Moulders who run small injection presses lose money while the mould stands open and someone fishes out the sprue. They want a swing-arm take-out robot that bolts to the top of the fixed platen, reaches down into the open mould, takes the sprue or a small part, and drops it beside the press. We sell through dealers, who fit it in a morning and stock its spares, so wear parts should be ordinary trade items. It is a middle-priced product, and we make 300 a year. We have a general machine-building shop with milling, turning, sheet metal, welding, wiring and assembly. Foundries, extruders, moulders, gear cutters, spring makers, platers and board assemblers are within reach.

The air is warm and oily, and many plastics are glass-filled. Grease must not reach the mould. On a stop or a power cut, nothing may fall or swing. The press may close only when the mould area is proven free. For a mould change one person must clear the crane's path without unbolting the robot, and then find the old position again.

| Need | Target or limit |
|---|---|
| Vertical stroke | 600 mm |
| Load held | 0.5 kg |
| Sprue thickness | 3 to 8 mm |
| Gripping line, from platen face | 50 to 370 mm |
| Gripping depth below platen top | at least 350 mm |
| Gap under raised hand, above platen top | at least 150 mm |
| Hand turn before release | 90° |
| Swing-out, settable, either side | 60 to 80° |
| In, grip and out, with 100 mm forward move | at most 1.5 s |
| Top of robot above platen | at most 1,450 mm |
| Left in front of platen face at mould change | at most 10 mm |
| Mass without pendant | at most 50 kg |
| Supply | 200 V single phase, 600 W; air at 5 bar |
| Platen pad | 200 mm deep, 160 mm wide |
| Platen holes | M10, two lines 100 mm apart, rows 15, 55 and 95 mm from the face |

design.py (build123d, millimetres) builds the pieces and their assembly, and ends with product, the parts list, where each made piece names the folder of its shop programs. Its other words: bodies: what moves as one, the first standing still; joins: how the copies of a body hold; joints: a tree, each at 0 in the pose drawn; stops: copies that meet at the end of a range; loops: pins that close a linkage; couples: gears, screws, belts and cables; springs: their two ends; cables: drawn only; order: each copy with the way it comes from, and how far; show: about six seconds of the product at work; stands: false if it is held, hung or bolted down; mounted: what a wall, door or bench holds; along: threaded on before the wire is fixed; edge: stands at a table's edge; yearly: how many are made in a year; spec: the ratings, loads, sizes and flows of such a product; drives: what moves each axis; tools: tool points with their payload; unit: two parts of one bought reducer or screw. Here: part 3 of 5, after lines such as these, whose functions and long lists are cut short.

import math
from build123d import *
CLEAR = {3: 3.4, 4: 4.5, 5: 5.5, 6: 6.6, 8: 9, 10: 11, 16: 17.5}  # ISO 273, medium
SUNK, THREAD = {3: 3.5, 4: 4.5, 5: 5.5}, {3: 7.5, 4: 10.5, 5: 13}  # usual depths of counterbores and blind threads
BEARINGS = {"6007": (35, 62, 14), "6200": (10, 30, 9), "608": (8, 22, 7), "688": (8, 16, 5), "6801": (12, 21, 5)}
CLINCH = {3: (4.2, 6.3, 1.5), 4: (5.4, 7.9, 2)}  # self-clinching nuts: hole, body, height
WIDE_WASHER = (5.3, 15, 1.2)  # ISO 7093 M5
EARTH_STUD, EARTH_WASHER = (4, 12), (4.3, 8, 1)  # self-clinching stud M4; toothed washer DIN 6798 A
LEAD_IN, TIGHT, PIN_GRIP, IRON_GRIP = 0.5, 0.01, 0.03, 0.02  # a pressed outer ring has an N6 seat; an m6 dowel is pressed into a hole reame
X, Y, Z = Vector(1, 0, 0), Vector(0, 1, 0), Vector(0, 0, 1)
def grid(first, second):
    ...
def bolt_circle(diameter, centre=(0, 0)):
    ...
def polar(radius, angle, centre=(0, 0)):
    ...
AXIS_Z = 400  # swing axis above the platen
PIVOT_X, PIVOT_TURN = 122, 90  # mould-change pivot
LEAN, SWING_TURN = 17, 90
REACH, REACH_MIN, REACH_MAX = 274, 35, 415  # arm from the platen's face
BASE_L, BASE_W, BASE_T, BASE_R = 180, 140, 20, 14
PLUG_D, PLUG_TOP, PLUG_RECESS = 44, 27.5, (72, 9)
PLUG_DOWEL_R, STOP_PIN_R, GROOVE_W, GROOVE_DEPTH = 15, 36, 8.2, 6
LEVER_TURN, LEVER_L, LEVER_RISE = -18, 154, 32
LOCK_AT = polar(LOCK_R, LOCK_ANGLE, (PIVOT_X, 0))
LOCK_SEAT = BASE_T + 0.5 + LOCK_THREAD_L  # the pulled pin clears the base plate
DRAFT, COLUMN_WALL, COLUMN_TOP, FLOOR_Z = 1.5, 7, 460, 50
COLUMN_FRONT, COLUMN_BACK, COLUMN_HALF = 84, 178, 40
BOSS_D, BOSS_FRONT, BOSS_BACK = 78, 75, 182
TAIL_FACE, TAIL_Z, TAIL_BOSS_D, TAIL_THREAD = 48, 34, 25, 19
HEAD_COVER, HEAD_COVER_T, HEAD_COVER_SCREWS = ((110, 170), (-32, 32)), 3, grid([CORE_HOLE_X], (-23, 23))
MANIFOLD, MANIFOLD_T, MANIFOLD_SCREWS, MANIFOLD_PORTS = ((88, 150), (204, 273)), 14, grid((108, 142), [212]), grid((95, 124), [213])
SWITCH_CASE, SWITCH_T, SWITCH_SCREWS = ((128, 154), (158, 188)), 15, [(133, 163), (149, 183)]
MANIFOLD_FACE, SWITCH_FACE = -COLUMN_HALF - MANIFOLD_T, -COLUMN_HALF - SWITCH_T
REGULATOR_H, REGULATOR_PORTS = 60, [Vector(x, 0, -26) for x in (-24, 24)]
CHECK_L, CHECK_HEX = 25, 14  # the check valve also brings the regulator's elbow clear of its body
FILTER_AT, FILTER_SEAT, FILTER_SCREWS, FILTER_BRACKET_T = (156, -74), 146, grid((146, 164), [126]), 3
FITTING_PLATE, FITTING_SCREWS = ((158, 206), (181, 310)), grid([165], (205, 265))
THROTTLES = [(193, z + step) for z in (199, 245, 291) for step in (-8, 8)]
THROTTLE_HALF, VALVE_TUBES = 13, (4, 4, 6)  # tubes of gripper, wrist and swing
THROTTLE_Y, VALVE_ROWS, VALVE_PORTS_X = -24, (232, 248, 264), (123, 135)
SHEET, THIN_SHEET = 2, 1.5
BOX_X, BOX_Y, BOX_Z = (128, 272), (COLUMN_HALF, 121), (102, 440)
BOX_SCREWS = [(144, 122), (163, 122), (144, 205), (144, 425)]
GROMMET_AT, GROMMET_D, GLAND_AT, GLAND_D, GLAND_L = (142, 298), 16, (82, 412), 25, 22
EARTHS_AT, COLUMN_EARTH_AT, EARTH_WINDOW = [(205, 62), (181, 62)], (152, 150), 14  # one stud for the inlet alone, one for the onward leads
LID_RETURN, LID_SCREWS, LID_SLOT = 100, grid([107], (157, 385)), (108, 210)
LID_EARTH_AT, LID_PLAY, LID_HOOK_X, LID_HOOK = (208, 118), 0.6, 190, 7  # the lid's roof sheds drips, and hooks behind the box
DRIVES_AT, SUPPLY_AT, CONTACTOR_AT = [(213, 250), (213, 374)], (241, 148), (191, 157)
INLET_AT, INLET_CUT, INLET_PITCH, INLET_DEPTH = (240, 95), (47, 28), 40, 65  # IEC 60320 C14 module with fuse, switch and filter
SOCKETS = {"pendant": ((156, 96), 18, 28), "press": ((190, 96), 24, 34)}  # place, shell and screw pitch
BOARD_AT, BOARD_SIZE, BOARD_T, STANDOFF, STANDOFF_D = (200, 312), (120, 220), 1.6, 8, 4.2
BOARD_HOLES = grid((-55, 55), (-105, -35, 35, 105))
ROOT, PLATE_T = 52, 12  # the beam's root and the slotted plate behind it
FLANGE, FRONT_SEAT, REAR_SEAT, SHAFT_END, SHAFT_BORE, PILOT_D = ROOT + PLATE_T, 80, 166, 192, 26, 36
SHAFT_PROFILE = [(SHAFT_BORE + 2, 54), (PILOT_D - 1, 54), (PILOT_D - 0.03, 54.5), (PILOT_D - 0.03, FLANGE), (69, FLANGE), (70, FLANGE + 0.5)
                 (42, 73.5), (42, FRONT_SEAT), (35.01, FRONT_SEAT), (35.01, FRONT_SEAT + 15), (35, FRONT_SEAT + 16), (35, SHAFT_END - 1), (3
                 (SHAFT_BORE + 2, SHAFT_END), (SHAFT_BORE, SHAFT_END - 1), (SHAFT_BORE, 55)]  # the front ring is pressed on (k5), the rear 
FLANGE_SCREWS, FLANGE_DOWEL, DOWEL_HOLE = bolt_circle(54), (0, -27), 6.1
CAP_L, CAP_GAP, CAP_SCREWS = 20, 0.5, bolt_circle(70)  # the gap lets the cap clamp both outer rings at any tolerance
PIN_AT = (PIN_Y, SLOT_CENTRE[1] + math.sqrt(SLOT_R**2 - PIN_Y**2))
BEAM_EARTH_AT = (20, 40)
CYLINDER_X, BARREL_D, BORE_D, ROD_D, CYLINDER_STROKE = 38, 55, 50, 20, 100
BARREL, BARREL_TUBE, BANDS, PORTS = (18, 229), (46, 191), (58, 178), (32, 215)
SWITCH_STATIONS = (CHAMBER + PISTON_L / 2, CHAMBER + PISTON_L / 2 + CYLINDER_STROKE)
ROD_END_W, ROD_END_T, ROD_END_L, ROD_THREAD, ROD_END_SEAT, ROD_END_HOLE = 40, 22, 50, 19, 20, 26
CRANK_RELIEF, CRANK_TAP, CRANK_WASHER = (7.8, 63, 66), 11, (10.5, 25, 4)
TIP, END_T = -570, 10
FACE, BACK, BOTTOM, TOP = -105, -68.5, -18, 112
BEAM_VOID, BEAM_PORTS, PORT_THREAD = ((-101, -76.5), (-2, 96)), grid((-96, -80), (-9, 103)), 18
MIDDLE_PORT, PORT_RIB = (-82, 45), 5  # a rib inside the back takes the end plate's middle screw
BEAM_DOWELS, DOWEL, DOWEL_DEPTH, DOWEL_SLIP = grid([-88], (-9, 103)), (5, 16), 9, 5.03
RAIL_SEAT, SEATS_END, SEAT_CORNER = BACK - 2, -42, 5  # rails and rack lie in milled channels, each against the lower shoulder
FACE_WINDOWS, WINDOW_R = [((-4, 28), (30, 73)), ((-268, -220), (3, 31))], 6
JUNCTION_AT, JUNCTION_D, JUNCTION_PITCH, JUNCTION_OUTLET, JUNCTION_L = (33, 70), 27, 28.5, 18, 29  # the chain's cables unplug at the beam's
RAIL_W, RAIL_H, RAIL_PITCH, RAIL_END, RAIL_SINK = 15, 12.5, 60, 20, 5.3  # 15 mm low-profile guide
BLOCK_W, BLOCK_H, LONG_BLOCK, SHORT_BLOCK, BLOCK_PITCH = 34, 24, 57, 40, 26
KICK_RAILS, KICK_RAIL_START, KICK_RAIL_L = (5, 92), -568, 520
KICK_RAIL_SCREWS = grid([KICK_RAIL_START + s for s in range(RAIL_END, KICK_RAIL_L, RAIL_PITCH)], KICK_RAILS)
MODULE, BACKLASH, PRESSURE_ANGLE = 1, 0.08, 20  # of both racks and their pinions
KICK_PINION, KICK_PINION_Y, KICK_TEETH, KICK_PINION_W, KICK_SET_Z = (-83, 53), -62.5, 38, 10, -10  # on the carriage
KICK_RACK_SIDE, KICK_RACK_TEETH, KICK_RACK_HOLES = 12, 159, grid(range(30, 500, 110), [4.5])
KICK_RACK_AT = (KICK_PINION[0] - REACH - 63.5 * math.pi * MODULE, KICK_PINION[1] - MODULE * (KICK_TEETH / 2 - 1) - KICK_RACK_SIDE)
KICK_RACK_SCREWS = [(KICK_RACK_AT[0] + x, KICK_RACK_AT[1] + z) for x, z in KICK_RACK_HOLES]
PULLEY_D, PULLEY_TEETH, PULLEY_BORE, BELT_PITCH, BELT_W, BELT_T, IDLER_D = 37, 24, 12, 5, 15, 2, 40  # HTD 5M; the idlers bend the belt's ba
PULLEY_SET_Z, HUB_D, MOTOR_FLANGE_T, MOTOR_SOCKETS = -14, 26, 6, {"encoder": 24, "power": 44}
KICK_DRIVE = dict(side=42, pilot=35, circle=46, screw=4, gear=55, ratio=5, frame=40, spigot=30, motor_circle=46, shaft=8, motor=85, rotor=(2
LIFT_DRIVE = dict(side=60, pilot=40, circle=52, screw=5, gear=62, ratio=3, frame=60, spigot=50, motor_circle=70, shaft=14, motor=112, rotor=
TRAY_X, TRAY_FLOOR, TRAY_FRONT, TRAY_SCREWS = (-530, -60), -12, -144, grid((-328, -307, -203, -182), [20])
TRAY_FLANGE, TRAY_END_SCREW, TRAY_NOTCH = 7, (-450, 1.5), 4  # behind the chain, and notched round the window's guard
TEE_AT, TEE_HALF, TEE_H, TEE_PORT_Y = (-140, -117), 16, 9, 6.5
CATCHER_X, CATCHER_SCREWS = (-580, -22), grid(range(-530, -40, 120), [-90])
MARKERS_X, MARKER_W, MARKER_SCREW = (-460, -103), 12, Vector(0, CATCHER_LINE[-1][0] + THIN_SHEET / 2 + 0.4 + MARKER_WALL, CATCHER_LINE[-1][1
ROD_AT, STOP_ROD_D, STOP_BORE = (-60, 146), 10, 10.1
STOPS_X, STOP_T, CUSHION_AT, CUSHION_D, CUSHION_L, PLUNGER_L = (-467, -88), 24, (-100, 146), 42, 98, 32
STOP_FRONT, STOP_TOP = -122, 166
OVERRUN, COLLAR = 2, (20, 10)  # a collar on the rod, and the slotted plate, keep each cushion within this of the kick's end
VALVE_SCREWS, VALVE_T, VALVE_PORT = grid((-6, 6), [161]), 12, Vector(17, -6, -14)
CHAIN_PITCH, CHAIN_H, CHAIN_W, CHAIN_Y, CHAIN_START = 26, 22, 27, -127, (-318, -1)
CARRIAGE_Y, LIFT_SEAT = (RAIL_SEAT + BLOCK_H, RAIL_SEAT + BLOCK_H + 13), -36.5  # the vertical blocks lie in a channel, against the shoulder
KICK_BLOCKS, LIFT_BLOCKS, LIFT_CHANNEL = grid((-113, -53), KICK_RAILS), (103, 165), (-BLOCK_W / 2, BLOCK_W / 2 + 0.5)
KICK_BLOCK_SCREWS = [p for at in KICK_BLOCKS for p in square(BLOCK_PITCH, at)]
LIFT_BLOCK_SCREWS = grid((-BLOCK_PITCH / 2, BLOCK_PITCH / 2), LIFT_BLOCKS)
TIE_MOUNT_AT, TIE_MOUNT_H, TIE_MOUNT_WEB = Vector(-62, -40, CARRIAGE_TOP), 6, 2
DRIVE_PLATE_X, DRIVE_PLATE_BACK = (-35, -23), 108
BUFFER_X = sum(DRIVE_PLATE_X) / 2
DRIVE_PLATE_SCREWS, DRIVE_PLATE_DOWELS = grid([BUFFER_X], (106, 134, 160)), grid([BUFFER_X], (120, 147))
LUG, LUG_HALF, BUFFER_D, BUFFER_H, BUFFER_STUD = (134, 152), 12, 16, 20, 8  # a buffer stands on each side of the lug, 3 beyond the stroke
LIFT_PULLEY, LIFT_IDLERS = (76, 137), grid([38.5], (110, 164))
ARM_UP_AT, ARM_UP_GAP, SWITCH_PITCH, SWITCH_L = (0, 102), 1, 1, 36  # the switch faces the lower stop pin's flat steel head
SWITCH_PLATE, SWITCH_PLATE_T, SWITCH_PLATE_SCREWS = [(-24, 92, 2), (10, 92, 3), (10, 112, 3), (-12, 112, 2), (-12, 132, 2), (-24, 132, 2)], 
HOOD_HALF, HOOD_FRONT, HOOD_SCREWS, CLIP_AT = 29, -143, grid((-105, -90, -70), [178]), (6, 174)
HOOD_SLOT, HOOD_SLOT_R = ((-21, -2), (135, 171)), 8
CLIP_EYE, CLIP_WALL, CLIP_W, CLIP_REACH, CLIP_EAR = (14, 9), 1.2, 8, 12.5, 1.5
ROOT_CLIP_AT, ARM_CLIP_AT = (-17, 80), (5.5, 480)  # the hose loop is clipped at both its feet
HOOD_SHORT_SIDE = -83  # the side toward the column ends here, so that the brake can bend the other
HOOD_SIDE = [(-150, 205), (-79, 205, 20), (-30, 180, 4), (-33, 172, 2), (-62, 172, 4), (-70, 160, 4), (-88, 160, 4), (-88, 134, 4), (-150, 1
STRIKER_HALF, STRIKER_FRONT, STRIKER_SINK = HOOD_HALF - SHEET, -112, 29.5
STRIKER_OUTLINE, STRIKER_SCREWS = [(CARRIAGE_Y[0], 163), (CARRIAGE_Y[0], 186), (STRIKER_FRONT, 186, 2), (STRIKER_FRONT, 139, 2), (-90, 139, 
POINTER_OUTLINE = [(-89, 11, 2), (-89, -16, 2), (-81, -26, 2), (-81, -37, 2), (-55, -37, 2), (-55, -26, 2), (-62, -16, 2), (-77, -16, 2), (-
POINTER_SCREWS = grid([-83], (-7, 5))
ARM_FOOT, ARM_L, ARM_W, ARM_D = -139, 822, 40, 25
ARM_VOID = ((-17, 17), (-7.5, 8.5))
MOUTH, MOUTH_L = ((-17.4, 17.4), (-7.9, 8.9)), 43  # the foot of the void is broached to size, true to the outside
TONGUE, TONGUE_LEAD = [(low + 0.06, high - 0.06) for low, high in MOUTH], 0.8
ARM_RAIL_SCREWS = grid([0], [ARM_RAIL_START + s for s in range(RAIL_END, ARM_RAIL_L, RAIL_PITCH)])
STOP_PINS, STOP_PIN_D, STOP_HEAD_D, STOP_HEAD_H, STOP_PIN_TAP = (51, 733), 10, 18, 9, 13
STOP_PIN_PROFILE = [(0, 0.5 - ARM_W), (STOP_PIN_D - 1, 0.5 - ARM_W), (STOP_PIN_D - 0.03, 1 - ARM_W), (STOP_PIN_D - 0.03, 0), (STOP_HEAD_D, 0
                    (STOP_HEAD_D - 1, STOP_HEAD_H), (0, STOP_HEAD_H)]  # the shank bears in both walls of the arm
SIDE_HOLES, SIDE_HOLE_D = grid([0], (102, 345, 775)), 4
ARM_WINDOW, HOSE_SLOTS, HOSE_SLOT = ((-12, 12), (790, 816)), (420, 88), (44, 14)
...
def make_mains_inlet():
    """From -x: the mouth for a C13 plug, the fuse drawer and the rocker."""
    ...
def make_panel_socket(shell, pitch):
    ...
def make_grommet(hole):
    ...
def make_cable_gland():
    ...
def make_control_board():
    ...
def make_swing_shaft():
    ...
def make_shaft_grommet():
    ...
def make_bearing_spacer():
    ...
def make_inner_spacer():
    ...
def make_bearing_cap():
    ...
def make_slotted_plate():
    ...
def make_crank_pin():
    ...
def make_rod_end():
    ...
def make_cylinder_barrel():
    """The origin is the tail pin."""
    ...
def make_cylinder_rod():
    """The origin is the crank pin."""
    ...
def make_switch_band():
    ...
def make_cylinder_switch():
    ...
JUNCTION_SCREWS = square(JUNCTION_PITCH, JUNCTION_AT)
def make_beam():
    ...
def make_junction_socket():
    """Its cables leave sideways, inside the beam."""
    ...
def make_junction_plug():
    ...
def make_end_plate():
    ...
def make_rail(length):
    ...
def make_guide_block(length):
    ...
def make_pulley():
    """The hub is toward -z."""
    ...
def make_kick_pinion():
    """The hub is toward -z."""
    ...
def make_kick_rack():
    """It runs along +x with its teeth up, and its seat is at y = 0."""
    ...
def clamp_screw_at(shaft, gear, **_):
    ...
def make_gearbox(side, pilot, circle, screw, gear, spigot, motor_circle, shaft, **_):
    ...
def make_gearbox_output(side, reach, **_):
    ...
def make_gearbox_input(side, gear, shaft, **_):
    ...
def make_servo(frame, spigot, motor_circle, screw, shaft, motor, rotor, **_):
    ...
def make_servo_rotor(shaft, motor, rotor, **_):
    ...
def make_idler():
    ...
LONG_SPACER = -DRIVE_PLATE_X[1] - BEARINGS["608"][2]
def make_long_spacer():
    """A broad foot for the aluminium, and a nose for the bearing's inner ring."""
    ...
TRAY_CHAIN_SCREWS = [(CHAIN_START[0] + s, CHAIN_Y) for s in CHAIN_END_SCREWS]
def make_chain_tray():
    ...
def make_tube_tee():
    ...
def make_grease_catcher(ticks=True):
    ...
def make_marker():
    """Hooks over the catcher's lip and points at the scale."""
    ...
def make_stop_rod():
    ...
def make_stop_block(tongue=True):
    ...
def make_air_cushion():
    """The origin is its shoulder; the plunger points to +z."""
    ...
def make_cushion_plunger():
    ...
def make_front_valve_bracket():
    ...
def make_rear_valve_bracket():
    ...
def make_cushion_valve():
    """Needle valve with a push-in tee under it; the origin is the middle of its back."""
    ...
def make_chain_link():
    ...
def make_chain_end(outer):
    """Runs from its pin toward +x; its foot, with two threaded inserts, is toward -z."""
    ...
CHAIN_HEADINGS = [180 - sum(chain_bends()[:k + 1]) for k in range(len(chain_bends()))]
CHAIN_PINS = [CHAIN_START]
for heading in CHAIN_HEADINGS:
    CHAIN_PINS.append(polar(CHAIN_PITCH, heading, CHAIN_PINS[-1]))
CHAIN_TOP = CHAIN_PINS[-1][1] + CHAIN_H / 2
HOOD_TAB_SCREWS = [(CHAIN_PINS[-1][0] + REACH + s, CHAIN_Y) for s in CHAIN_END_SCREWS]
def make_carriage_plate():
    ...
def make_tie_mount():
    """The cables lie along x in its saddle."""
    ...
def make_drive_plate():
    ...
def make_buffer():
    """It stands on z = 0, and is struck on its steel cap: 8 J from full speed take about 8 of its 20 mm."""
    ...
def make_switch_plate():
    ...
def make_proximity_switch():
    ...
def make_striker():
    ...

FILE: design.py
def make_hood():
    side, front, tab = HOOD_HALF - SHEET / 2, HOOD_FRONT + SHEET / 2, CHAIN_TOP + SHEET / 2
    with BuildPart() as hood:
        extrude(top_view(CHAIN_TOP) * folded([(-side, 0), (-side, front), (side, front), (side, 0)], SHEET), 90)
        extrude(end_view(-HOOD_HALF) * outline(HOOD_SIDE), 2 * HOOD_HALF, mode=Mode.INTERSECT)
        block((0, HOOD_HALF), (HOOD_SHORT_SIDE, 0), (CHAIN_TOP, 2 * CHAIN_TOP), Mode.SUBTRACT)
        extrude(end_view(-24) * folded([(front, 140), (front, tab), (-113, tab)], SHEET), 48)
        block((-HOOD_HALF, -20), (HOOD_FRONT + 8, -113), (CHAIN_TOP, CHAIN_TOP + SHEET))
        drill(on_x(-HOOD_HALF, HOOD_SCREWS), X, CLEAR[4], 2 * HOOD_HALF)
        drill(on_z(CHAIN_TOP, HOOD_TAB_SCREWS), Z, CLEAR[3], SHEET)
        drill(on_y(HOOD_FRONT, [CLIP_AT]), Y, CLINCH[3][0], SHEET)
        extrude(front_view(HOOD_FRONT) * panel(*HOOD_SLOT, HOOD_SLOT_R), -SHEET, mode=Mode.SUBTRACT)
    return hood.part


def make_cable_clip():
    """The origin is under its screw; the eye lies toward +x, and the cables run along y."""
    wide, high = (size + 2 * CLIP_WALL for size in CLIP_EYE)
    with BuildPart() as clip:
        extrude(panel((-4, CLIP_REACH - 3), (-CLIP_W / 2, CLIP_W / 2), 1), CLIP_EAR)
        extrude(front_view(CLIP_W / 2) * panel((CLIP_REACH - wide / 2, CLIP_REACH + wide / 2), (0, high), 3 + CLIP_WALL), CLIP_W)
        extrude(front_view(CLIP_W / 2) * panel((CLIP_REACH - CLIP_EYE[0] / 2, CLIP_REACH + CLIP_EYE[0] / 2), (CLIP_WALL, high - CLIP_WALL), 3), CLIP_W, mode=Mode.SUBTRACT)
        drill([Vector()], Z, CLEAR[3], CLIP_EAR)
    return clip.part


def make_pointer():
    with BuildPart() as pointer:
        extrude(front_view(CARRIAGE_Y[1]) * outline(POINTER_OUTLINE), -SHEET)
        drill(on_y(CARRIAGE_Y[1], POINTER_SCREWS), Y, CLEAR[3], SHEET)
    return pointer.part


BELT_Y = (ARM_D / 2 + SEAT_T - BELT_T, ARM_D / 2 + SEAT_T)


def make_lift_belt():
    first, last = SEATS_Z[0] + SEAT_GROOVES[1], SEATS_Z[1] + SEAT_GROOVES[-2]
    teeth = [(BELT_Y[0] - high, z + step) for z in range(first, last + 1, BELT_PITCH) for high, step in ((0, -1.5), (1.9, -0.9), (1.9, 0.9), (0, 1.5))]
    with BuildPart() as belt:
        extrude(end_view(0) * outline([(BELT_Y[1], first - 1.5), *teeth, (BELT_Y[1], last + 1.5)]), BELT_W / 2, both=True)
    return belt.part


def make_lift_belt_loop():
    lower, upper = LIFT_IDLERS
    path = lambda grown: wrap((*lower, grown - IDLER_D / 2 - BELT_T), (*LIFT_PULLEY, PULLEY_D / 2 + grown), (*upper, grown - IDLER_D / 2 - BELT_T), (-40, LIFT_PULLEY[1], 45 + grown))
    with BuildPart() as loop:
        extrude(end_view(0) * path(BELT_T), BELT_W / 2, both=True)
        extrude(end_view(0) * path(0), BELT_W / 2, both=True, mode=Mode.SUBTRACT)
        block((-BELT_W, BELT_W), (BELT_Y[1], 2 * LIFT_PULLEY[0]), (lower[1], upper[1]), Mode.INTERSECT)
    return loop.part


# ---------------------------------------------------------------- Arm
def arm_section():
    with BuildSketch() as section:
        RectangleRounded(ARM_W, ARM_D, 1)
        add(panel(*ARM_VOID, 1), mode=Mode.SUBTRACT)
    return section.sketch


ARM_SEAT_SCREWS = [(x, z + at) for at in SEATS_Z for x, z in SEAT_SCREWS]


def make_arm():
    front, back = -ARM_D / 2, ARM_D / 2
    with BuildPart() as arm:
        extrude(arm_section(), ARM_L)
        extrude(panel(*MOUTH, 1), MOUTH_L, mode=Mode.SUBTRACT)
        drill(on_y(front, ARM_RAIL_SCREWS), Y, 4, 6)
        drill(on_y(front, FOOT_SCREWS), Y, CLEAR[5], 6)
        drill(on_y(front, SMALL_FOOT_SCREWS), Y, CLEAR[3], 6)
        extrude(front_view(front) * panel(*ARM_WINDOW, 4.5), -6, mode=Mode.SUBTRACT)
        drill(on_y(back, [p for p in ARM_SEAT_SCREWS if p[1] > 0]), -Y, 4, 5)
        drill(on_x(-ARM_W / 2, grid([0], STOP_PINS)), X, STOP_PIN_D, ARM_W)
        drill(on_x(-ARM_W / 2, SIDE_HOLES), X, SIDE_HOLE_D, 4)
        drill(on_x(ARM_W / 2, [ARM_CLIP_AT]), -X, 3, 4)
        extrude(end_view(ARM_W / 2) * slots(grid([0.5], HOSE_SLOTS), *HOSE_SLOT, 90), -4, mode=Mode.SUBTRACT)
    return arm.part


def make_arm_stop_pin():
    with BuildPart() as pin:
        turned(STOP_PIN_PROFILE)
        tap([Z * STOP_PIN_PROFILE[0][1]], Z, 5, STOP_PIN_TAP)
    return pin.part


SEAT_GROOVES = [BELT_PITCH * k for k in range(-5, 6)]


def toothed_seat():
    """A channel for the belt's back, and a groove for each of its teeth."""
    block((-BELT_W / 2 - 0.1, BELT_W / 2 + 0.1), (SEAT_T - BELT_T, SEAT_T), (-SEAT_L, SEAT_L), Mode.SUBTRACT)
    extrude(front_view(SEAT_T) * slots(grid([0], SEAT_GROOVES), BELT_W + 3, 3.2), 2 * BELT_T, mode=Mode.SUBTRACT)


def make_belt_seat():
    with BuildPart() as plate:
        extrude(front_view(SEAT_T) * panel((-SEAT_W / 2, SEAT_W / 2), (-SEAT_L / 2, SEAT_L / 2), 2), SEAT_T)
        toothed_seat()
        drill(on_y(0, SEAT_SCREWS), Y, CLEAR[4], SEAT_T)
    return plate.part


def make_belt_tensioner():
    """The upper seat: a jack screw in its head bears on the arm's end and draws the belt tight."""
    under, over = TENSION_HEAD
    with BuildPart() as hook:
        extrude(end_view(-SEAT_W / 2) * outline([(0, TENSION_TAIL), (SEAT_T, TENSION_TAIL), (SEAT_T, over, TENSION_ROUND), (TENSION_REACH, over), (TENSION_REACH, under), (0, under)]), SEAT_W)
        toothed_seat()
        extrude(front_view(SEAT_T) * slots(TENSION_SLOTS, TENSION_SLOT, CLEAR[4], 90), SEAT_T, mode=Mode.SUBTRACT)
        drill([Vector(0, JACK_Y, over)], -Z, 4, over - under)
    return hook.part


def make_belt_cap():
    with BuildPart() as cap:
        extrude(front_view(SEAT_T) * panel((-SEAT_W / 2, SEAT_W / 2), (-SEAT_L / 2, SEAT_L / 2), 3), -SHEET)
        drill(on_y(SEAT_T, SEAT_SCREWS), Y, CLEAR[4], SHEET)
    return cap.part


def make_wrist_bracket():
    front, back, thick = BRACKET_FLANGE
    near, far = TONGUE[1]
    with BuildPart() as bracket:
        extrude(panel((-ARM_W / 2, ARM_W / 2), (-ARM_D / 2, ARM_D / 2), 1), -BRACKET_H)
        extrude(top_view(-BRACKET_H) * panel((-ARM_W / 2, ARM_W / 2), (front, back), 4), thick)
        extrude(panel(*TONGUE, 2), TONGUE_H)
        chamfer(bracket.edges().group_by(Axis.Z)[-1], TONGUE_LEAD)
        drill(on_y(far, [p for p in ARM_SEAT_SCREWS if 0 < p[1] < TONGUE_H]), -Y, CLEAR[4], 6)  # room for the tips of the belt seat's screws
        drill(on_z(-BRACKET_H, WRIST_SCREWS), Z, CLEAR[4], thick)
        drill(on_y(near, FOOT_SCREWS), Y, 5, far - near)
        drill(on_y(near, SMALL_FOOT_SCREWS), Y, 3, far - near)
        tap(on_y(ARM_D / 2, [p for p in ARM_SEAT_SCREWS if p[1] < 0]), -Y, 4, THREAD[4])
    return bracket.part


# ---------------------------------------------------------------- Wrist
CAP_HOLES, CAP_SEAT_DEPTH = [(RACK_X + x, RACK_Z + z) for x, z in WRIST_CAP_SCREWS], SPIGOT_L + CAP_SEAL_GAP

def make_wrist_body():
    with BuildPart() as body:
        block(WRIST_X, WRIST_Y, (-WRIST_H, -WRIST_STEP))
        block(WRIST_X, BRACKET_FLANGE[:2], (-WRIST_STEP, 0))
        drill(on_y(WRIST_Y[0], [(RACK_X, RACK_Z)]), Y, *PORT_RELIEF)
        for y, way in ((WRIST_Y[0] + PORT_RELIEF[1], Y), (WRIST_Y[1] - CAP_SEAT_DEPTH, -Y)):
            seat(on_y(y, [(RACK_X, RACK_Z)]), way, RACK_D, span(WRIST_Y))
        seat([Z * -WRIST_H], Z, BEARINGS["6801"][1], BEARINGS["6801"][2])
        drill([Z * -WRIST_H], Z, PINION_ROOM, PINION_DEPTH)
        drill([Z * -WRIST_H], Z, UPPER_BORE, UPPER_DEPTH)
        drill([Z * -WRIST_H], Z, SHAFT_ROOM, WRIST_H)  # a sleeve through here backs the upper inner ring, or pushes it out
        for y, way in zip(WRIST_Y, (Y, -Y)):
            drill(on_y(y, [(RACK_X, RACK_Z)]), way, CAP_SEAT_D, CAP_SEAT_DEPTH)
            tap(on_y(y, CAP_HOLES), way, 3, THREAD[3])
        tap(on_z(0, WRIST_SCREWS), -Z, 4, THREAD[4])
        tap(on_z(-WRIST_H, RETAINER_SCREWS), Z, 3, THREAD[3])
        drill([Vector(RACK_X, WRIST_PORT_Y, -WRIST_STEP)], -Z, 5, 8)
    return body.part


def make_wrist_cap():
    """The origin is on the body; the spigot, which stops the piston, points to -z."""
    with BuildPart() as cap:
        extrude(panel((-WRIST_CAP / 2, WRIST_CAP / 2), (-WRIST_CAP / 2, WRIST_CAP / 2), 2), WRIST_CAP_T)
        boss([Vector()], -Z, CAP_SEAT_D - 0.1, SPIGOT_L)
        drill(on_z(0, WRIST_CAP_SCREWS), Z, CLEAR[3], WRIST_CAP_T)
        drill([Z * WRIST_CAP_T], -Z, 5, 10)
    return cap.part


RACK_LINE = MODULE * PINION_TEETH / 2 - RACK_X
RACK_GAPS = [math.pi * MODULE * k for k in range(-1, 6)]
RACK_RELIEFS, RELIEF_FLOOR = [(RACK_FLAT[0], RACK_GAPS[0]), (RACK_GAPS[-1], RACK_FLAT[1])], RACK_LINE + 1.4 * MODULE  # clear the pinion's tips at both ends of the teeth


def make_rack_piston():
    """Its axis is y, and its teeth face -x."""
    slope, half = math.tan(math.radians(PRESSURE_ANGLE)), math.pi * MODULE / 4 + BACKLASH / 2
    tip, root = RACK_LINE - MODULE, RACK_LINE + 1.25 * MODULE
    with BuildPart() as piston:
        turned(RACK_PROFILE, way=Y)
        for station in RACK_SEALS:
            groove(Vector(), Y, RACK_D - 2 * SEAL_DEPTH, station - SEAL_GROOVE / 2, station + SEAL_GROOVE / 2)
        block((-RACK_D, tip), RACK_FLAT, (-RACK_D, RACK_D), Mode.SUBTRACT)
        for relief in RACK_RELIEFS:
            block((-RACK_D, RELIEF_FLOOR), relief, (-RACK_D, RACK_D), Mode.SUBTRACT)
        for y in RACK_GAPS:
            flank = [(tip, half + MODULE * slope), (root, half - 1.25 * MODULE * slope)]
            extrude(outline([(x, y + w) for x, w in flank] + [(x, y - w) for x, w in flank[::-1]]), RACK_D, both=True, mode=Mode.SUBTRACT)
    return piston.part


def make_pinion_shaft():
    flat, low, high = PINION_FLAT
    with BuildPart() as shaft:
        turned(PINION_PROFILE)
        block((-12, 12), (-12, 12), PINION_Z, Mode.SUBTRACT)
        extrude(top_view(PINION_Z[0]) * gear_outline(PINION_TEETH, MODULE, BACKLASH), span(PINION_Z))
        block((-8, 8), (-8, -flat), (low, high), Mode.SUBTRACT)
    return shaft.part


def make_bearing_retainer():
    with BuildPart() as plate:
        extrude(panel(*RETAINER, 3), -RETAINER_T)
        drill([Vector()], -Z, 18, RETAINER_T)
        drill(on_z(0, RETAINER_SCREWS), -Z, CLEAR[3], RETAINER_T)
        countersink(on_z(-RETAINER_T, RETAINER_SCREWS), Z, RETAINER_SINK, (RETAINER_SINK - CLEAR[3]) / 2)
    return plate.part


def make_tool_block():
    (left, _), (front, _) = TOOL_BLOCK
    with BuildPart() as clamp:
        extrude(panel(*TOOL_BLOCK, 2), -TOOL_H)
        seat([Vector()], -Z, TOOL_BORE, TOOL_H)
        drill(on_y(front, [(0, TOOL_SET_Z)]), Y, 5, -front)
        drill(on_x(left, [(0, TOOL_SET_Z)]), X, 5, -left)
        drill(on_x(left, [(0, TOOL_SET_Z)]), X, CLEAR[5], TOOL_LOCK_CLEAR)
        tap(on_z(-TOOL_H, TOOL_SCREWS), Z, 4, THREAD[4])
    return clamp.part


# ---------------------------------------------------------------- Gripper
def make_gripper_plate():
    with BuildPart() as plate:
        extrude(panel(*GRIP_PLATE, 3), -GRIP_PLATE_T)
        root, low, high = PLATE_GROOVE
        turned([(0, GRIP_CROWN), (GRIP_SPIGOT_D, GRIP_CROWN), (GRIP_SPIGOT_D, low), (root, low), (root, high), (GRIP_SPIGOT_D, high), (GRIP_SPIGOT_D, GRIP_TOP), (0, GRIP_TOP)])
        drill(on_z(0, TOOL_SCREWS), -Z, CLEAR[4], GRIP_PLATE_T)
        counterbore(on_z(0, GRIP_SCREWS), -Z, 3, GRIP_PLATE_T, SUNK[3])
        for mouth, way, size, depth in ((GRIP_PORT, Y, 5, GRIP_PORT_TAP), (GRIP_PLUG, X, 3, GRIP_PLUG_TAP)):
            tap([mouth], way, size, depth)
            drill([mouth], way, *AIR_WAY)
        drill([Vector(AIR_HOLE_X, 0, GRIP_CROWN)], Z, 2, GRIP_PLUG.Z - GRIP_CROWN)
    return plate.part


def make_gripper_body():
    half = GRIP_W / 2
    with BuildPart() as body:
        block((-half, half), (-GRIP_D / 2, GRIP_D / 2), (GRIP_SHOULDER, GRIP_TOP))
        block((-half, half), (-NECK_D / 2, NECK_D / 2), (GRIP_NECK, GRIP_SHOULDER))
        seat([Z * GRIP_TOP], -Z, GRIP_BORE, GRIP_TOP - GRIP_FLOOR)
        drill([Z * GRIP_TOP], -Z, GRIP_ROD, GRIP_TOP - GRIP_NECK)
        tap(on_z(GRIP_TOP, GRIP_SCREWS), -Z, 3, THREAD[3])
        drill(on_y(-NECK_D / 2, CHEEK_SCREWS), Y, 3, NECK_D)
        tap(on_y(GRIP_D / 2, [GRIP_SENSOR_SCREW]), -Y, 3, THREAD[3])
        drill([GRIP_VENT], X, 2, half)  # vents the spring's room
    return body.part


def make_gripper_piston():
    with BuildPart() as piston:
        turned(GRIP_PISTON_PROFILE)
        groove(Vector(), Z, GRIP_SEAL_ROOT, GRIP_SEAL_Z - SEAL_GROOVE / 2, GRIP_SEAL_Z + SEAL_GROOVE / 2)
        for side in (-1, 1):
            block((-5, 5), (side * BLADE_T / 2, side * 5), (CROSS_PIN_Z - 5, BLADE_TOP), Mode.SUBTRACT)
        drill([Vector(0, -5, CROSS_PIN_Z)], Y, PIN_D - PIN_GRIP, 10)
        drill([Z * GRIP_CROWN], -Z, *MAGNET_SEAT)
    return piston.part


def make_gripper_spring():
    return make_ring(SPRING["outer"] - 2 * SPRING["wire"], SPRING["outer"], SPRING["fitted"])


JAW_PINS = [JAW_PIVOT, (-JAW_PIVOT[0], JAW_PIVOT[1])]


def make_gripper_cheek():
    half = GRIP_W / 2
    with BuildPart() as cheek:
        extrude(front_view(-NECK_D / 2) * outline([(-half, GRIP_SHOULDER - 0.3), (half, GRIP_SHOULDER - 0.3), (half, CHEEK_END, 3), (-half, CHEEK_END, 3)]), CHEEK_T)
        drill(on_y(-NECK_D / 2, CHEEK_SCREWS), -Y, CLEAR[3], CHEEK_T)
        drill(on_y(-NECK_D / 2, JAW_PINS), -Y, PIN_D - PIN_GRIP, CHEEK_T)
    return cheek.part


SLOT_OPEN = (0, CROSS_PIN_Z)
SLOT_SHUT = tuple(Vector(-JAW_PIVOT[0], CROSS_PIN_Z - GRIP_STROKE - JAW_PIVOT[1]).rotate(Axis.Z, JAW_TURN) + Vector(*JAW_PIVOT))[:2]


def along_finger(station, off):
    """A point beside the finger's inner face, so far from its tip and so far off the face."""
    *tip, radius = FINGER_TIP
    finger = Vector(*tip) - Vector(*JAW_PIVOT)
    inward = math.degrees(math.atan2(finger.Y, finger.X) - math.acos((TAIL_R + 0.5 - radius) / finger.length))
    return polar(station, inward - 90, polar(radius + off, inward, tip))


SERRATION_CENTRES = [along_finger(SERRATION_PITCH * (k + 0.5), SERRATION_D / 2 - SERRATION_DEPTH) for k in range(SERRATIONS)]
CROSS_CUT_ENDS = [along_finger(station, CROSS_CUT_R - SERRATION_DEPTH) for station in (-CROSS_CUT_R, SERRATION_PITCH * SERRATIONS)]


def make_jaw(serrated=True):
    """Drawn open. The cross pin runs in the slanted slot of its tail, which lies beside the other jaw's."""
    slot = Vector(*SLOT_SHUT) - Vector(*SLOT_OPEN)
    with BuildPart() as jaw:
        extrude(front_view(JAW_W / 2) * wrap((*JAW_PIVOT, TAIL_R + 0.5), (*SLOT_OPEN, TAIL_R + 0.3), (*SLOT_SHUT, TAIL_R + 0.3)), TAIL_T)
        extrude(front_view(JAW_W / 2) * wrap((*JAW_PIVOT, TAIL_R + 0.5), FINGER_TIP), JAW_W)
        middle = Vector(*SLOT_OPEN) + slot / 2
        extrude(front_view(JAW_W / 2) * slots([middle], slot.length + PIN_D + 0.7, PIN_D + 0.1, math.degrees(math.atan2(slot.Y, slot.X))), JAW_W, mode=Mode.SUBTRACT)
        drill(on_y(JAW_W / 2, [JAW_PIVOT]), -Y, JAW_BORE, JAW_W)
        if serrated:
            drill(on_y(JAW_W / 2, SERRATION_CENTRES), -Y, SERRATION_D, JAW_W)
            for y in CROSS_CUTS:
                extrude(front_view(y) * wrap(*[(*end, CROSS_CUT_R) for end in CROSS_CUT_ENDS]), CROSS_CUT_W / 2, both=True, mode=Mode.SUBTRACT)
    return jaw.part


def make_grip_switch():
    x, z = GRIP_SENSOR_SCREW
    with BuildPart() as switch:
        extrude(front_view(GRIP_D / 2) * outline([(-4, -14, 1), (-4, z - 5, 1), (x + 4.5, z - 5, 1), (x + 4.5, z + 8, 1), (4, z + 8), (4, -14, 1)]), -5)
        extrude(front_view(GRIP_D / 2) * slots([GRIP_SENSOR_SCREW], 7, CLEAR[3], 90), -5, mode=Mode.SUBTRACT)
    return switch.part


# ---------------------------------------------------------------- Where the links stand
GROUND = Location()
SWING = Pos(0, 0, AXIS_Z) * Rot(-LEAN, 0, 0)
CARRIAGE = SWING * Pos(-REACH, 0, 0)
ARM = CARRIAGE * Pos(0, 0, ARM_FOOT)
WRIST = ARM * Pos(0, 0, -BRACKET_H)
TOOL = WRIST * Pos(0, 0, TOOL_TOP)
GRIP = TOOL * Pos(0, 0, -TOOL_H)
LOCK = Pos(*LOCK_AT, LOCK_SEAT)
CRANK = SWING * Pos(0, *PIN_AT)
THROW = CRANK.position - Z * TAIL_Z
CYLINDER = Pos(CYLINDER_X, 0, TAIL_Z) * Rot(math.degrees(math.atan2(-THROW.Y, THROW.Z)), 0, 0)
ROD = CYLINDER * Pos(0, 0, THROW.length)
KICK_GEAR = CARRIAGE * facing(on_y(CARRIAGE_Y[1], [KICK_PINION])[0], -Y)
LIFT_GEAR = CARRIAGE * facing(on_x(DRIVE_PLATE_X[0], [LIFT_PULLEY])[0], X)
KICK_MOTOR, LIFT_MOTOR = KICK_GEAR * Pos(0, 0, -KICK_DRIVE["gear"]) * Rot(0, 0, -90), LIFT_GEAR * Pos(0, 0, -LIFT_DRIVE["gear"])
PINION, PULLEY = KICK_GEAR * Pos(0, 0, CARRIAGE_Y[1] - KICK_PINION_Y), LIFT_GEAR * Pos(0, 0, -DRIVE_PLATE_X[0])
IDLERS = [CARRIAGE * facing(p, X) for p in on_x(0, LIFT_IDLERS)]
JUNCTION = SWING * facing(on_y(BACK, [JUNCTION_AT])[0], Y)
ARM_UP = CARRIAGE * facing(Vector(-ARM_W / 2 - STOP_HEAD_H - ARM_UP_GAP, *ARM_UP_AT), -X)
STOPS, INWARD = [SWING * Pos(x, 0, 0) for x in STOPS_X], (X, -X)
CUSHIONS = [stop * facing(Vector(0, *CUSHION_AT) - way * (STOP_T / 2), way) for stop, way in zip(STOPS, INWARD)]
WRIST_CAPS = [WRIST * facing(Vector(RACK_X, y, RACK_Z), way) for y, way in zip(WRIST_Y, (-Y, Y))]
SEATS = [ARM * Pos(0, ARM_D / 2, z) for z in SEATS_Z]
FILTER = Pos(*FILTER_AT, FILTER_SEAT)
BOX_BACK, LID_FACE = BOX_Y[0] + SHEET, BOX_Y[1] + LID_PLAY + THIN_SHEET
BOARD = facing(Vector(BOARD_AT[0], LID_FACE - STANDOFF, BOARD_AT[1]), -Y)
RAIL_GRIP = RAIL_H - RAIL_SINK


def spot(frame, point, way, toward):
    return frame * Location(Plane(point, x_dir=toward, z_dir=way))


def standing(frame, points, way):
    return [frame * facing(p, way) for p in points]


def driven(frame, points, way):
    """Places for screws whose heads bear on the points and whose shanks point along way."""
    return standing(frame, points, -way)


def each(piece, places):
    return [place * piece for place in places]


CYLINDER_ELBOWS = [spot(CYLINDER, Vector(0, -BARREL_D / 2 - 0.5, station), -Y, toward) for station, toward in zip(PORTS, (X * 0.6 + Z * 0.8, X * 0.6 - Z * 0.8))]
SUPPLY_PORT, EXHAUST_PORT = on_y(MANIFOLD_FACE, MANIFOLD_PORTS)
MANIFOLD_ELBOW, CHECK_VALVE = spot(GROUND, SUPPLY_PORT, -Y, -Z), spot(FILTER, REGULATOR_PORTS[0], -X, -Z)
REGULATOR_ELBOW = CHECK_VALVE * Pos(0, 0, CHECK_L)
WRIST_FITTING = WRIST * Pos(RACK_X, WRIST_PORT_Y, -WRIST_STEP)
SMALL_ELBOWS = [WRIST_CAPS[1] * Pos(0, 0, WRIST_CAP_T), spot(GRIP, GRIP_PORT, -Y, X * 0.28 + Z * 0.96)]
GEARS = [(KICK_GEAR, KICK_DRIVE), (LIFT_GEAR, LIFT_DRIVE)]
STOP_REACH = HOOD_HALF + PLUNGER_L + STOP_T / 2  # from the arm to the middle of a stop whose cushion touches the hood
STOP_LIMITS = (-REACH_MAX - STOP_REACH - OVERRUN, ROOT - STOP_T / 2)
STOP_COLLAR = SWING * Pos(STOP_LIMITS[0] - (STOP_T + COLLAR[1]) / 2, *ROD_AT)
CLIPS = [spot(CARRIAGE, on_y(HOOD_FRONT, [CLIP_AT])[0], -Y, -Z), spot(SWING, on_x(ROOT, [ROOT_CLIP_AT])[0], -X, Y), spot(ARM, on_x(ARM_W / 2, [ARM_CLIP_AT])[0], X, -Y)]
PIN_ENDS = standing(ARM, on_x(ARM_W / 2, grid([0], STOP_PINS)), X)
CHAIN_ENDS = [SWING * Pos(CHAIN_START[0], CHAIN_Y, CHAIN_START[1]), SWING * Pos(CHAIN_PINS[-1][0], CHAIN_Y, CHAIN_PINS[-1][1]) * Rot(180, 0, 0)]
EARTH_STUDS = [*[(p, SHEET) for p in standing(GROUND, on_z(BOX_Z[0], EARTHS_AT), Z)], (facing(on_y(LID_FACE, [LID_EARTH_AT])[0], -Y), THIN_SHEET)]
EARTH_PADS = [*[place * Pos(0, 0, sheet) for place, sheet in EARTH_STUDS], facing(on_y(COLUMN_HALF, [COLUMN_EARTH_AT])[0], Y), SWING * facing(on_x(ROOT, [BEAM_EARTH_AT])[0], -X)]  # masked against the coating
EARTH_FIXINGS = [pad * Pos(0, 0, EARTH_WASHER[2]) for pad in EARTH_PADS]

if __name__ == "__main__":
    assembly = Compound(children=[
        # base, pivot and column
        GROUND * make_base_plate(),  # Base plate-1
        Pos(PIVOT_X, 0, 0) * make_pivot_plug(),  # Pivot plug-1
        Pos(PIVOT_X - PLUG_DOWEL_R, 0, PLUG_TOP - 6) * make_ring(0, 5, 12),  # Plug dowel-1
        GROUND * make_column(),  # Column-1
        Pos(PIVOT_X + STOP_PIN_R, 0, BASE_T - 5) * make_ring(0, 8, 18),  # Pivot stop pin-1
        Pos(PIVOT_X, 0, FLOOR_Z) * make_ring(17, 30, 3),  # Lever washer-1
        Pos(PIVOT_X, 0, FLOOR_Z + 3) * Rot(0, 0, LEVER_TURN) * make_ratchet_lever(),  # Ratchet lever-1
        LOCK * make_pivot_lock(),  # Pivot lock-1
        LOCK * make_pivot_lock_pin(),  # Pivot lock pin-1
        Pos(0, 0, COLUMN_TOP) * make_head_cover(),  # Head cover-1
        *each(make_button_screw(4, 8), driven(GROUND, on_z(COLUMN_TOP + HEAD_COVER_T, HEAD_COVER_SCREWS), -Z)),  # Head cover screw
        # air supply
        GROUND * make_filter_bracket(),  # Filter bracket-1
        *each(make_button_screw(5, 10), driven(GROUND, on_y(-COLUMN_HALF - FILTER_BRACKET_T, FILTER_SCREWS), Y)),  # Filter bracket screw
        FILTER * make_regulator(),  # Air regulator-1
        FILTER * Pos(0, 0, FILTER_BRACKET_T) * make_ring(28, 36, 5),  # Regulator nut-1
        FILTER * Pos(0, 0, -REGULATOR_H) * make_filter_bowl(),  # Filter bowl-1
        FILTER * Pos(REGULATOR_PORTS[1]) * make_air_inlet(),  # Air inlet-1
        GROUND * make_manifold(),  # Valve manifold-1
        Pos(0, MANIFOLD_FACE, VALVE_ROWS[0]) * make_solenoid_valve(2),  # Grip valve-1
        *each(make_solenoid_valve(2), [Pos(0, MANIFOLD_FACE, z) for z in VALVE_ROWS[1:]]),  # Solenoid valve
        *each(make_cap_screw(4, 20), driven(GROUND, on_y(MANIFOLD_FACE, MANIFOLD_SCREWS), Y)),  # Manifold screw
        facing(EXHAUST_PORT, -Y) * make_silencer(),  # Silencer-1
        GROUND * make_pressure_switch(),  # Pressure switch-1
        *each(make_cap_screw(3, 20), driven(GROUND, on_y(SWITCH_FACE, SWITCH_SCREWS), Y)),  # Pressure switch screw
        GROUND * make_fitting_plate(),  # Fitting plate-1
        *each(make_button_screw(4, 8), driven(GROUND, on_y(-COLUMN_HALF - SHEET, FITTING_SCREWS), Y)),  # Fitting plate screw
        *each(make_speed_controller(VALVE_TUBES[0]), standing(GROUND, on_y(-COLUMN_HALF, THROTTLES[:4]), -Y)),  # Small speed controller
        *each(make_speed_controller(VALVE_TUBES[2]), standing(GROUND, on_y(-COLUMN_HALF, THROTTLES[4:]), -Y)),  # Speed controller
        *each(make_nut(8, 13, 4), standing(GROUND, on_y(-COLUMN_HALF - SHEET, THROTTLES), -Y)),  # Panel nut
        MANIFOLD_ELBOW * make_elbow(8, 10, 7),  # Manifold elbow-1
        CHECK_VALVE * make_check_valve(),  # Check valve-1
        REGULATOR_ELBOW * make_elbow(8, 10, 7),  # Regulator elbow-1
        # control box
        GROUND * make_control_box(),  # Control box-1
        *each(make_clinch_nut(4), standing(GROUND, on_y(BOX_Y[0], UNIT_SCREWS), -Y)),  # Unit nut
        *each(make_clinch_nut(4), [p for x, way in zip(BOX_X, INWARD) for p in standing(Pos(way * SHEET), on_x(x, LID_SCREWS), way)]),  # Lid nut
        *each(make_clinch_nut(3), standing(GROUND, on_z(BOX_Z[0] + SHEET, SOCKET_SCREWS), Z)),  # Socket nut
        *each(make_button_screw(5, 8), driven(GROUND, on_y(BOX_BACK, BOX_SCREWS), -Y)),  # Box screw
        *each(make_box_unit("drive"), [Pos(p) for p in on_y(BOX_BACK, DRIVES_AT)]),  # Servo drive
        Pos(on_y(BOX_BACK, [SUPPLY_AT])[0]) * make_box_unit("supply"),  # Power supply-1
        Pos(on_y(BOX_BACK, [CONTACTOR_AT])[0]) * make_box_unit("contactor"),  # Contactor-1
        *each(make_button_screw(4, 6), driven(GROUND, on_y(BOX_BACK + 2, UNIT_SCREWS), -Y)),  # Unit screw
        Pos(*INLET_AT, BOX_Z[0]) * make_mains_inlet(),  # Mains inlet-1
        Pos(*SOCKETS["pendant"][0], BOX_Z[0]) * make_panel_socket(*SOCKETS["pendant"][1:]),  # Panel socket-1
        Pos(*SOCKETS["press"][0], BOX_Z[0]) * make_panel_socket(*SOCKETS["press"][1:]),  # Press socket-1
        *each(make_button_screw(3, 8), driven(GROUND, on_z(BOX_Z[0] - 3, SOCKET_SCREWS), Z)),  # Socket screw
        facing(Vector(BOX_X[1], *GLAND_AT), X) * make_cable_gland(),  # Cable gland-1
        facing(Vector(BOX_X[1] - SHEET, *GLAND_AT), -X) * make_nut(GLAND_D, 29, 3.5),  # Gland nut-1
        facing(on_y(BOX_Y[0], [GROMMET_AT])[0], Y) * make_grommet(GROMMET_D),  # Grommet-1
        *each(make_ring(0, *EARTH_STUD), [place for place, _ in EARTH_STUDS]),  # Earth stud
        *each(make_ring(*EARTH_WASHER), EARTH_PADS),  # Earth washer
        *each(make_prevailing_nut(), EARTH_FIXINGS[:3]),  # Earth nut
        *each(make_button_screw(4, 8), EARTH_FIXINGS[3:]),  # Earth screw
        GROUND * make_box_lid(),  # Box lid-1
        *each(make_ring(3, STANDOFF_D, STANDOFF), standing(GROUND, on_y(LID_FACE, STANDOFFS), -Y)),  # Standoff
        BOARD * make_control_board(),  # Control board-1
        *each(make_button_screw(3, 6), driven(BOARD, on_z(BOARD_T, BOARD_HOLES), -Z)),  # Board screw
        *each(make_button_screw(4, 6), [p for x, way in zip(BOX_X, INWARD) for p in driven(Pos(-way * (0.2 + THIN_SHEET)), on_x(x, LID_SCREWS), way)]),  # Lid screw
        # swing
        *each(make_outer_ring("6007"), standing(SWING, [X * FRONT_SEAT, X * REAR_SEAT], X)),  # Swing bearing outer
        *each(make_inner_ring("6007"), standing(SWING, [X * FRONT_SEAT, X * REAR_SEAT], X)),  # Swing bearing inner
        facing(Vector(FRONT_SEAT + BEARINGS["6007"][2], 0, AXIS_Z), X) * make_bearing_spacer(),  # Bearing spacer-1
        SWING * facing(X * (FRONT_SEAT + BEARINGS["6007"][2]), X) * make_inner_spacer(),  # Inner spacer-1
        SWING * make_swing_shaft(),  # Swing shaft-1
        SWING * facing(X * SHAFT_PROFILE[0][1], -X) * make_shaft_grommet(),  # Shaft grommet-1
        SWING * facing(X * (REAR_SEAT + BEARINGS["6007"][2]), X) * make_lock_nut(),  # Lock nut-1
        facing(Vector(BOSS_BACK + CAP_GAP, 0, AXIS_Z), X) * make_bearing_cap(),  # Bearing cap-1
        *each(make_cap_screw(4, 30), driven(Pos(0, 0, AXIS_Z), on_x(BOSS_BACK + CAP_GAP + CAP_L, CAP_SCREWS), -X)),  # Bearing cap screw
        SWING * facing(Vector(FLANGE - 8, *FLANGE_DOWEL), X) * make_ring(0, 6, 16),  # Flange dowel-1
        SWING * make_slotted_plate(),  # Slotted plate-1
        *each(make_cap_screw(8, 20), driven(SWING, on_x(ROOT, FLANGE_SCREWS), X)),  # Flange screw
        CRANK * make_crank_pin(),  # Crank pin-1
        CRANK * facing(X * FLANGE, X) * make_ring(*CRANK_WASHER),  # Crank washer-1
        CRANK * facing(X * (FLANGE + CRANK_WASHER[2]), X) * make_nut(10, 16, 8.4),  # Crank nut-1
        *each(make_inner_ring("6200"), standing(ROD, [X * -9, X * 0], X)),  # Crank bearing inner
        *each(make_outer_ring("6200"), standing(ROD, [X * -9, X * 0], X)),  # Crank bearing outer
        ROD * facing(X * -9, -X) * make_ring(*WIDE_WASHER),  # Crank end washer-1
        ROD * facing(X * -10.2, -X) * make_button_screw(5, 10),  # Crank screw-1
        ROD * make_rod_end(),  # Rod end-1
        ROD * Pos(0, 0, -ROD_END_L - 7) * make_nut(14, 21, 7),  # Rod nut-1
        ROD * make_cylinder_rod(),  # Swing cylinder rod-1
        CYLINDER * make_cylinder_barrel(),  # Swing cylinder barrel-1
        *each(make_switch_band(), [CYLINDER * Pos(0, 0, s) for s in BANDS]),  # Switch band
        *each(make_cylinder_switch(), [CYLINDER * Pos(0, 0, s) for s in SWITCH_STATIONS]),  # Cylinder switch
        *each(make_elbow(6, 10, 7), CYLINDER_ELBOWS),  # Cylinder elbow
        facing(Vector(TAIL_FACE - 20, 0, TAIL_Z), -X) * make_shoulder_screw(),  # Tail pin-1
        # beam
        SWING * make_beam(),  # Beam-1
        *each(make_cap_screw(6, 25), driven(SWING, on_x(FLANGE, BEAM_PORTS), -X)),  # Root screw
        *each(make_ring(0, *DOWEL), standing(SWING, on_x(ROOT - DOWEL_DEPTH, BEAM_DOWELS), X)),  # Beam dowel
        SWING * make_end_plate(),  # End plate-1
        *each(make_cap_screw(6, 25), driven(SWING, on_x(TIP - END_T, BEAM_PORTS[:2]), X)),  # End plate screw

        SWING * facing(Vector(TIP - END_T, *MIDDLE_PORT), -X) * make_cap_screw(5, 20),  # Middle screw-1
        *each(make_rail(KICK_RAIL_L), standing(SWING, on_y(RAIL_SEAT, grid([KICK_RAIL_START], KICK_RAILS)), Y)),  # Kick rail
        *each(make_cap_screw(4, 16), driven(SWING, on_y(RAIL_SEAT + RAIL_GRIP, KICK_RAIL_SCREWS), -Y)),  # Kick rail screw
        *each(make_guide_block(LONG_BLOCK), standing(CARRIAGE, on_y(RAIL_SEAT, KICK_BLOCKS), Y)),  # Kick block
        SWING * Pos(on_y(RAIL_SEAT, [KICK_RACK_AT])[0]) * make_kick_rack(),  # Kick rack-1
        *each(make_cap_screw(4, 20), driven(SWING, on_y(RAIL_SEAT + KICK_RACK_SIDE, KICK_RACK_SCREWS), -Y)),  # Kick rack screw
        JUNCTION * make_junction_socket(),  # Junction socket-1
        JUNCTION * make_junction_plug(),  # Junction plug-1
        *each(make_button_screw(3, 8), driven(SWING, on_y(BACK + 3, JUNCTION_SCREWS), -Y)),  # Junction screw
        SWING * Pos(0, FACE, 0) * make_edge_guard(FACE_WINDOWS[1], WINDOW_R, BEAM_VOID[0][0] - FACE),  # Window guard-1
        SWING * make_chain_tray(),  # Chain tray-1
        *each(make_button_screw(4, 8), driven(SWING, on_y(FACE - SHEET, [*TRAY_SCREWS, TRAY_END_SCREW]), Y)),  # Tray screw
        SWING * Pos(*TEE_AT, TRAY_FLOOR) * make_tube_tee(),  # Tube tee-1
        SWING * Pos(*TEE_AT, TRAY_FLOOR + TEE_H) * make_cap_screw(3, 14),  # Tee screw-1
        SWING * facing(Vector(*TEE_AT, TRAY_FLOOR - SHEET), -Z) * make_clinch_nut(3),  # Tee nut-1
        SWING * make_grease_catcher(),  # Grease catcher-1
        *each(make_button_screw(4, 8), driven(SWING, on_z(BOTTOM - THIN_SHEET, CATCHER_SCREWS), Z)),  # Catcher screw
        *each(make_marker(), [SWING * Pos(x, 0, 0) for x in MARKERS_X]),  # Marker
        *each(make_set_screw(3, 6), driven(SWING, [MARKER_SCREW + Vector(x, -0.4, 0) for x in MARKERS_X], -Y)),  # Marker screw
        # stroke stops
        SWING * Pos(TIP, *ROD_AT) * make_stop_rod(),  # Stop rod-1
        *each(make_cap_screw(5, 20), [SWING * facing(Vector(x, *ROD_AT), -way) for x, way in zip((TIP - END_T, FLANGE), INWARD)]),  # Stop rod screw
        STOP_COLLAR * make_collar(),  # Stop collar-1
        STOP_COLLAR * facing(Y * (STOP_ROD_D / 2 + 8), Y) * make_set_screw(5, 8),  # Collar screw-1
        *each(make_stop_block(), STOPS),  # Stop block
        *each(make_cap_screw(5, 20), [stop * Pos(0, ROD_AT[0], ROD_AT[1] + STOP_ROD_D / 2 + 20) for stop in STOPS]),  # Stop clamp screw
        *each(make_air_cushion(), CUSHIONS),  # Air cushion
        *each(make_cushion_plunger(), CUSHIONS),  # Cushion plunger
        STOPS[0] * make_front_valve_bracket(),  # Front valve bracket-1
        STOPS[1] * make_rear_valve_bracket(),  # Rear valve bracket-1
        *each(make_cushion_valve(), [stop * Pos(0, STOP_FRONT - SHEET, VALVE_SCREWS[0][1]) for stop in STOPS]),  # Cushion valve
        *each(make_cap_screw(3, 20), [p for stop in STOPS for p in driven(stop, on_y(STOP_FRONT - SHEET - VALVE_T, VALVE_SCREWS), Y)]),  # Cushion valve screw
        # kick and vertical drives
        KICK_GEAR * make_gearbox(**KICK_DRIVE),  # Kick gearbox-1
        KICK_GEAR * make_gearbox_output(**KICK_DRIVE),  # Kick gearbox output-1
        KICK_GEAR * make_gearbox_input(**KICK_DRIVE),  # Kick gearbox input-1
        *each(make_cap_screw(4, 20), driven(KICK_GEAR, on_z(span(CARRIAGE_Y), bolt_circle(KICK_DRIVE["circle"])), -Z)),  # Kick gearbox screw
        KICK_MOTOR * make_servo(**KICK_DRIVE),  # Kick motor-1
        KICK_MOTOR * make_servo_rotor(**KICK_DRIVE),  # Kick motor rotor-1
        *each(make_cap_screw(4, 16), driven(KICK_MOTOR, on_z(-MOTOR_FLANGE_T, bolt_circle(KICK_DRIVE["motor_circle"])), Z)),  # Kick motor screw
        LIFT_GEAR * make_gearbox(**LIFT_DRIVE),  # Vertical gearbox-1
        LIFT_GEAR * make_gearbox_output(**LIFT_DRIVE),  # Vertical gearbox output-1
        LIFT_GEAR * make_gearbox_input(**LIFT_DRIVE),  # Vertical gearbox input-1
        *each(make_cap_screw(5, 20), driven(LIFT_GEAR, on_z(span(DRIVE_PLATE_X), bolt_circle(LIFT_DRIVE["circle"])), -Z)),  # Vertical gearbox screw
        LIFT_MOTOR * make_servo(**LIFT_DRIVE),  # Vertical motor-1
        LIFT_MOTOR * make_servo_rotor(**LIFT_DRIVE),  # Vertical motor rotor-1
        *each(make_cap_screw(5, 16), driven(LIFT_MOTOR, on_z(-MOTOR_FLANGE_T, bolt_circle(LIFT_DRIVE["motor_circle"])), Z)),  # Vertical motor screw
        *each(make_cap_screw(3, 10), [frame * facing(clamp_screw_at(**drive), Y) for frame, drive in GEARS]),  # Hub screw
        PINION * make_kick_pinion(),  # Kick pinion-1
        PULLEY * make_pulley(),  # Pulley-1
        *each(make_set_screw(4, 5), [p * facing(Vector(12.5, 0, z), X) for p, z in ((PINION, KICK_SET_Z), (PULLEY, PULLEY_SET_Z))]),  # Key screw
        *each(make_idler(), IDLERS),  # Idler
        *each(make_outer_ring("608"), [p * Pos(0, 0, z) for p in IDLERS for z in (-7, 0)]),  # Idler bearing outer
        *each(make_inner_ring("608"), [p * Pos(0, 0, z) for p in IDLERS for z in (-7, 0)]),  # Idler bearing inner
        *each(make_cap_screw(8, 40), [p * Pos(0, 0, 7) for p in IDLERS]),  # Idler axle
        *each(make_long_spacer(), [p * Pos(0, 0, -7 - LONG_SPACER) for p in IDLERS]),  # Long spacer
        # cable chain
        CHAIN_ENDS[0] * make_chain_end(False),  # Chain fixed end-1
        *each(make_chain_link(), [SWING * Pos(x, CHAIN_Y, z) * Rot(0, -heading, 0) for (x, z), heading in zip(CHAIN_PINS, CHAIN_HEADINGS)]),  # Chain link
        CHAIN_ENDS[1] * make_chain_end(True),  # Chain moving end-1
        *each(make_button_screw(3, 6), driven(SWING, on_z(TRAY_FLOOR - SHEET, TRAY_CHAIN_SCREWS), Z)),  # Lower chain screw
        *each(make_button_screw(3, 6), driven(CARRIAGE, on_z(CHAIN_TOP + SHEET, HOOD_TAB_SCREWS), -Z)),  # Upper chain screw
        # carriage
        CARRIAGE * make_carriage_plate(),  # Carriage plate-1
        *each(make_cap_screw(4, 18), driven(CARRIAGE, on_y(CARRIAGE_Y[1], KICK_BLOCK_SCREWS), -Y)),  # Kick block screw
        CARRIAGE * Pos(TIE_MOUNT_AT) * make_tie_mount(),  # Tie mount-1
        CARRIAGE * Pos(TIE_MOUNT_AT + Z * TIE_MOUNT_WEB) * make_button_screw(3, 8),  # Tie mount screw-1
        CARRIAGE * make_pointer(),  # Pointer-1
        *each(make_button_screw(3, 8), driven(CARRIAGE, on_y(CARRIAGE_Y[1] + SHEET, POINTER_SCREWS), -Y)),  # Pointer screw
        CARRIAGE * make_drive_plate(),  # Drive plate-1
        *each(make_cap_screw(5, 20), driven(CARRIAGE, on_y(CARRIAGE_Y[0] + SUNK[5], DRIVE_PLATE_SCREWS), Y)),  # Drive plate screw
        *each(make_ring(0, *DOWEL), standing(CARRIAGE, on_y(CARRIAGE_Y[1] + DOWEL_DEPTH, DRIVE_PLATE_DOWELS), -Y)),  # Drive plate dowel
        *each(make_buffer(), [CARRIAGE * facing(Vector(BUFFER_X, 0, z), way) for z, way in zip(LUG, (-Z, Z))]),  # Buffer
        CARRIAGE * make_switch_plate(),  # Switch plate-1
        *each(make_cap_screw(3, 10), driven(CARRIAGE, on_x(DRIVE_PLATE_X[0] - SWITCH_PLATE_T, SWITCH_PLATE_SCREWS), X)),  # Switch plate screw
        ARM_UP * make_proximity_switch(),  # Arm-up switch-1
        *each(make_nut(8, 13, 4), [CARRIAGE * facing(Vector(DRIVE_PLATE_X[0] - back, *ARM_UP_AT), way) for back, way in ((SWITCH_PLATE_T, -X), (0, X))]),  # Switch nut
        *each(make_guide_block(SHORT_BLOCK), [spot(CARRIAGE, Vector(0, -ARM_D / 2, z), -Y, Z) for z in LIFT_BLOCKS]),  # Vertical block
        *each(make_cap_screw(4, 10), driven(CARRIAGE, on_y(CARRIAGE_Y[0] + SUNK[4], LIFT_BLOCK_SCREWS), Y)),  # Vertical block screw
        CARRIAGE * make_striker(),  # Striker-1
        *each(make_cap_screw(5, 45), driven(CARRIAGE, on_y(STRIKER_FRONT + STRIKER_SINK, STRIKER_SCREWS), Y)),  # Striker screw
        CARRIAGE * make_hood(),  # Hood-1
        CARRIAGE * Pos(0, HOOD_FRONT, 0) * make_edge_guard(HOOD_SLOT, HOOD_SLOT_R, SHEET),  # Hood guard-1
        *each(make_button_screw(4, 8), driven(CARRIAGE, on_x(-HOOD_HALF, HOOD_SCREWS), X) + driven(CARRIAGE, on_x(HOOD_HALF, HOOD_SCREWS[:2]), -X)),  # Hood screw
        *each(make_cable_clip(), CLIPS),  # Cable clip
        *each(make_button_screw(3, 6), [p * Pos(0, 0, CLIP_EAR) for p in CLIPS]),  # Clip screw
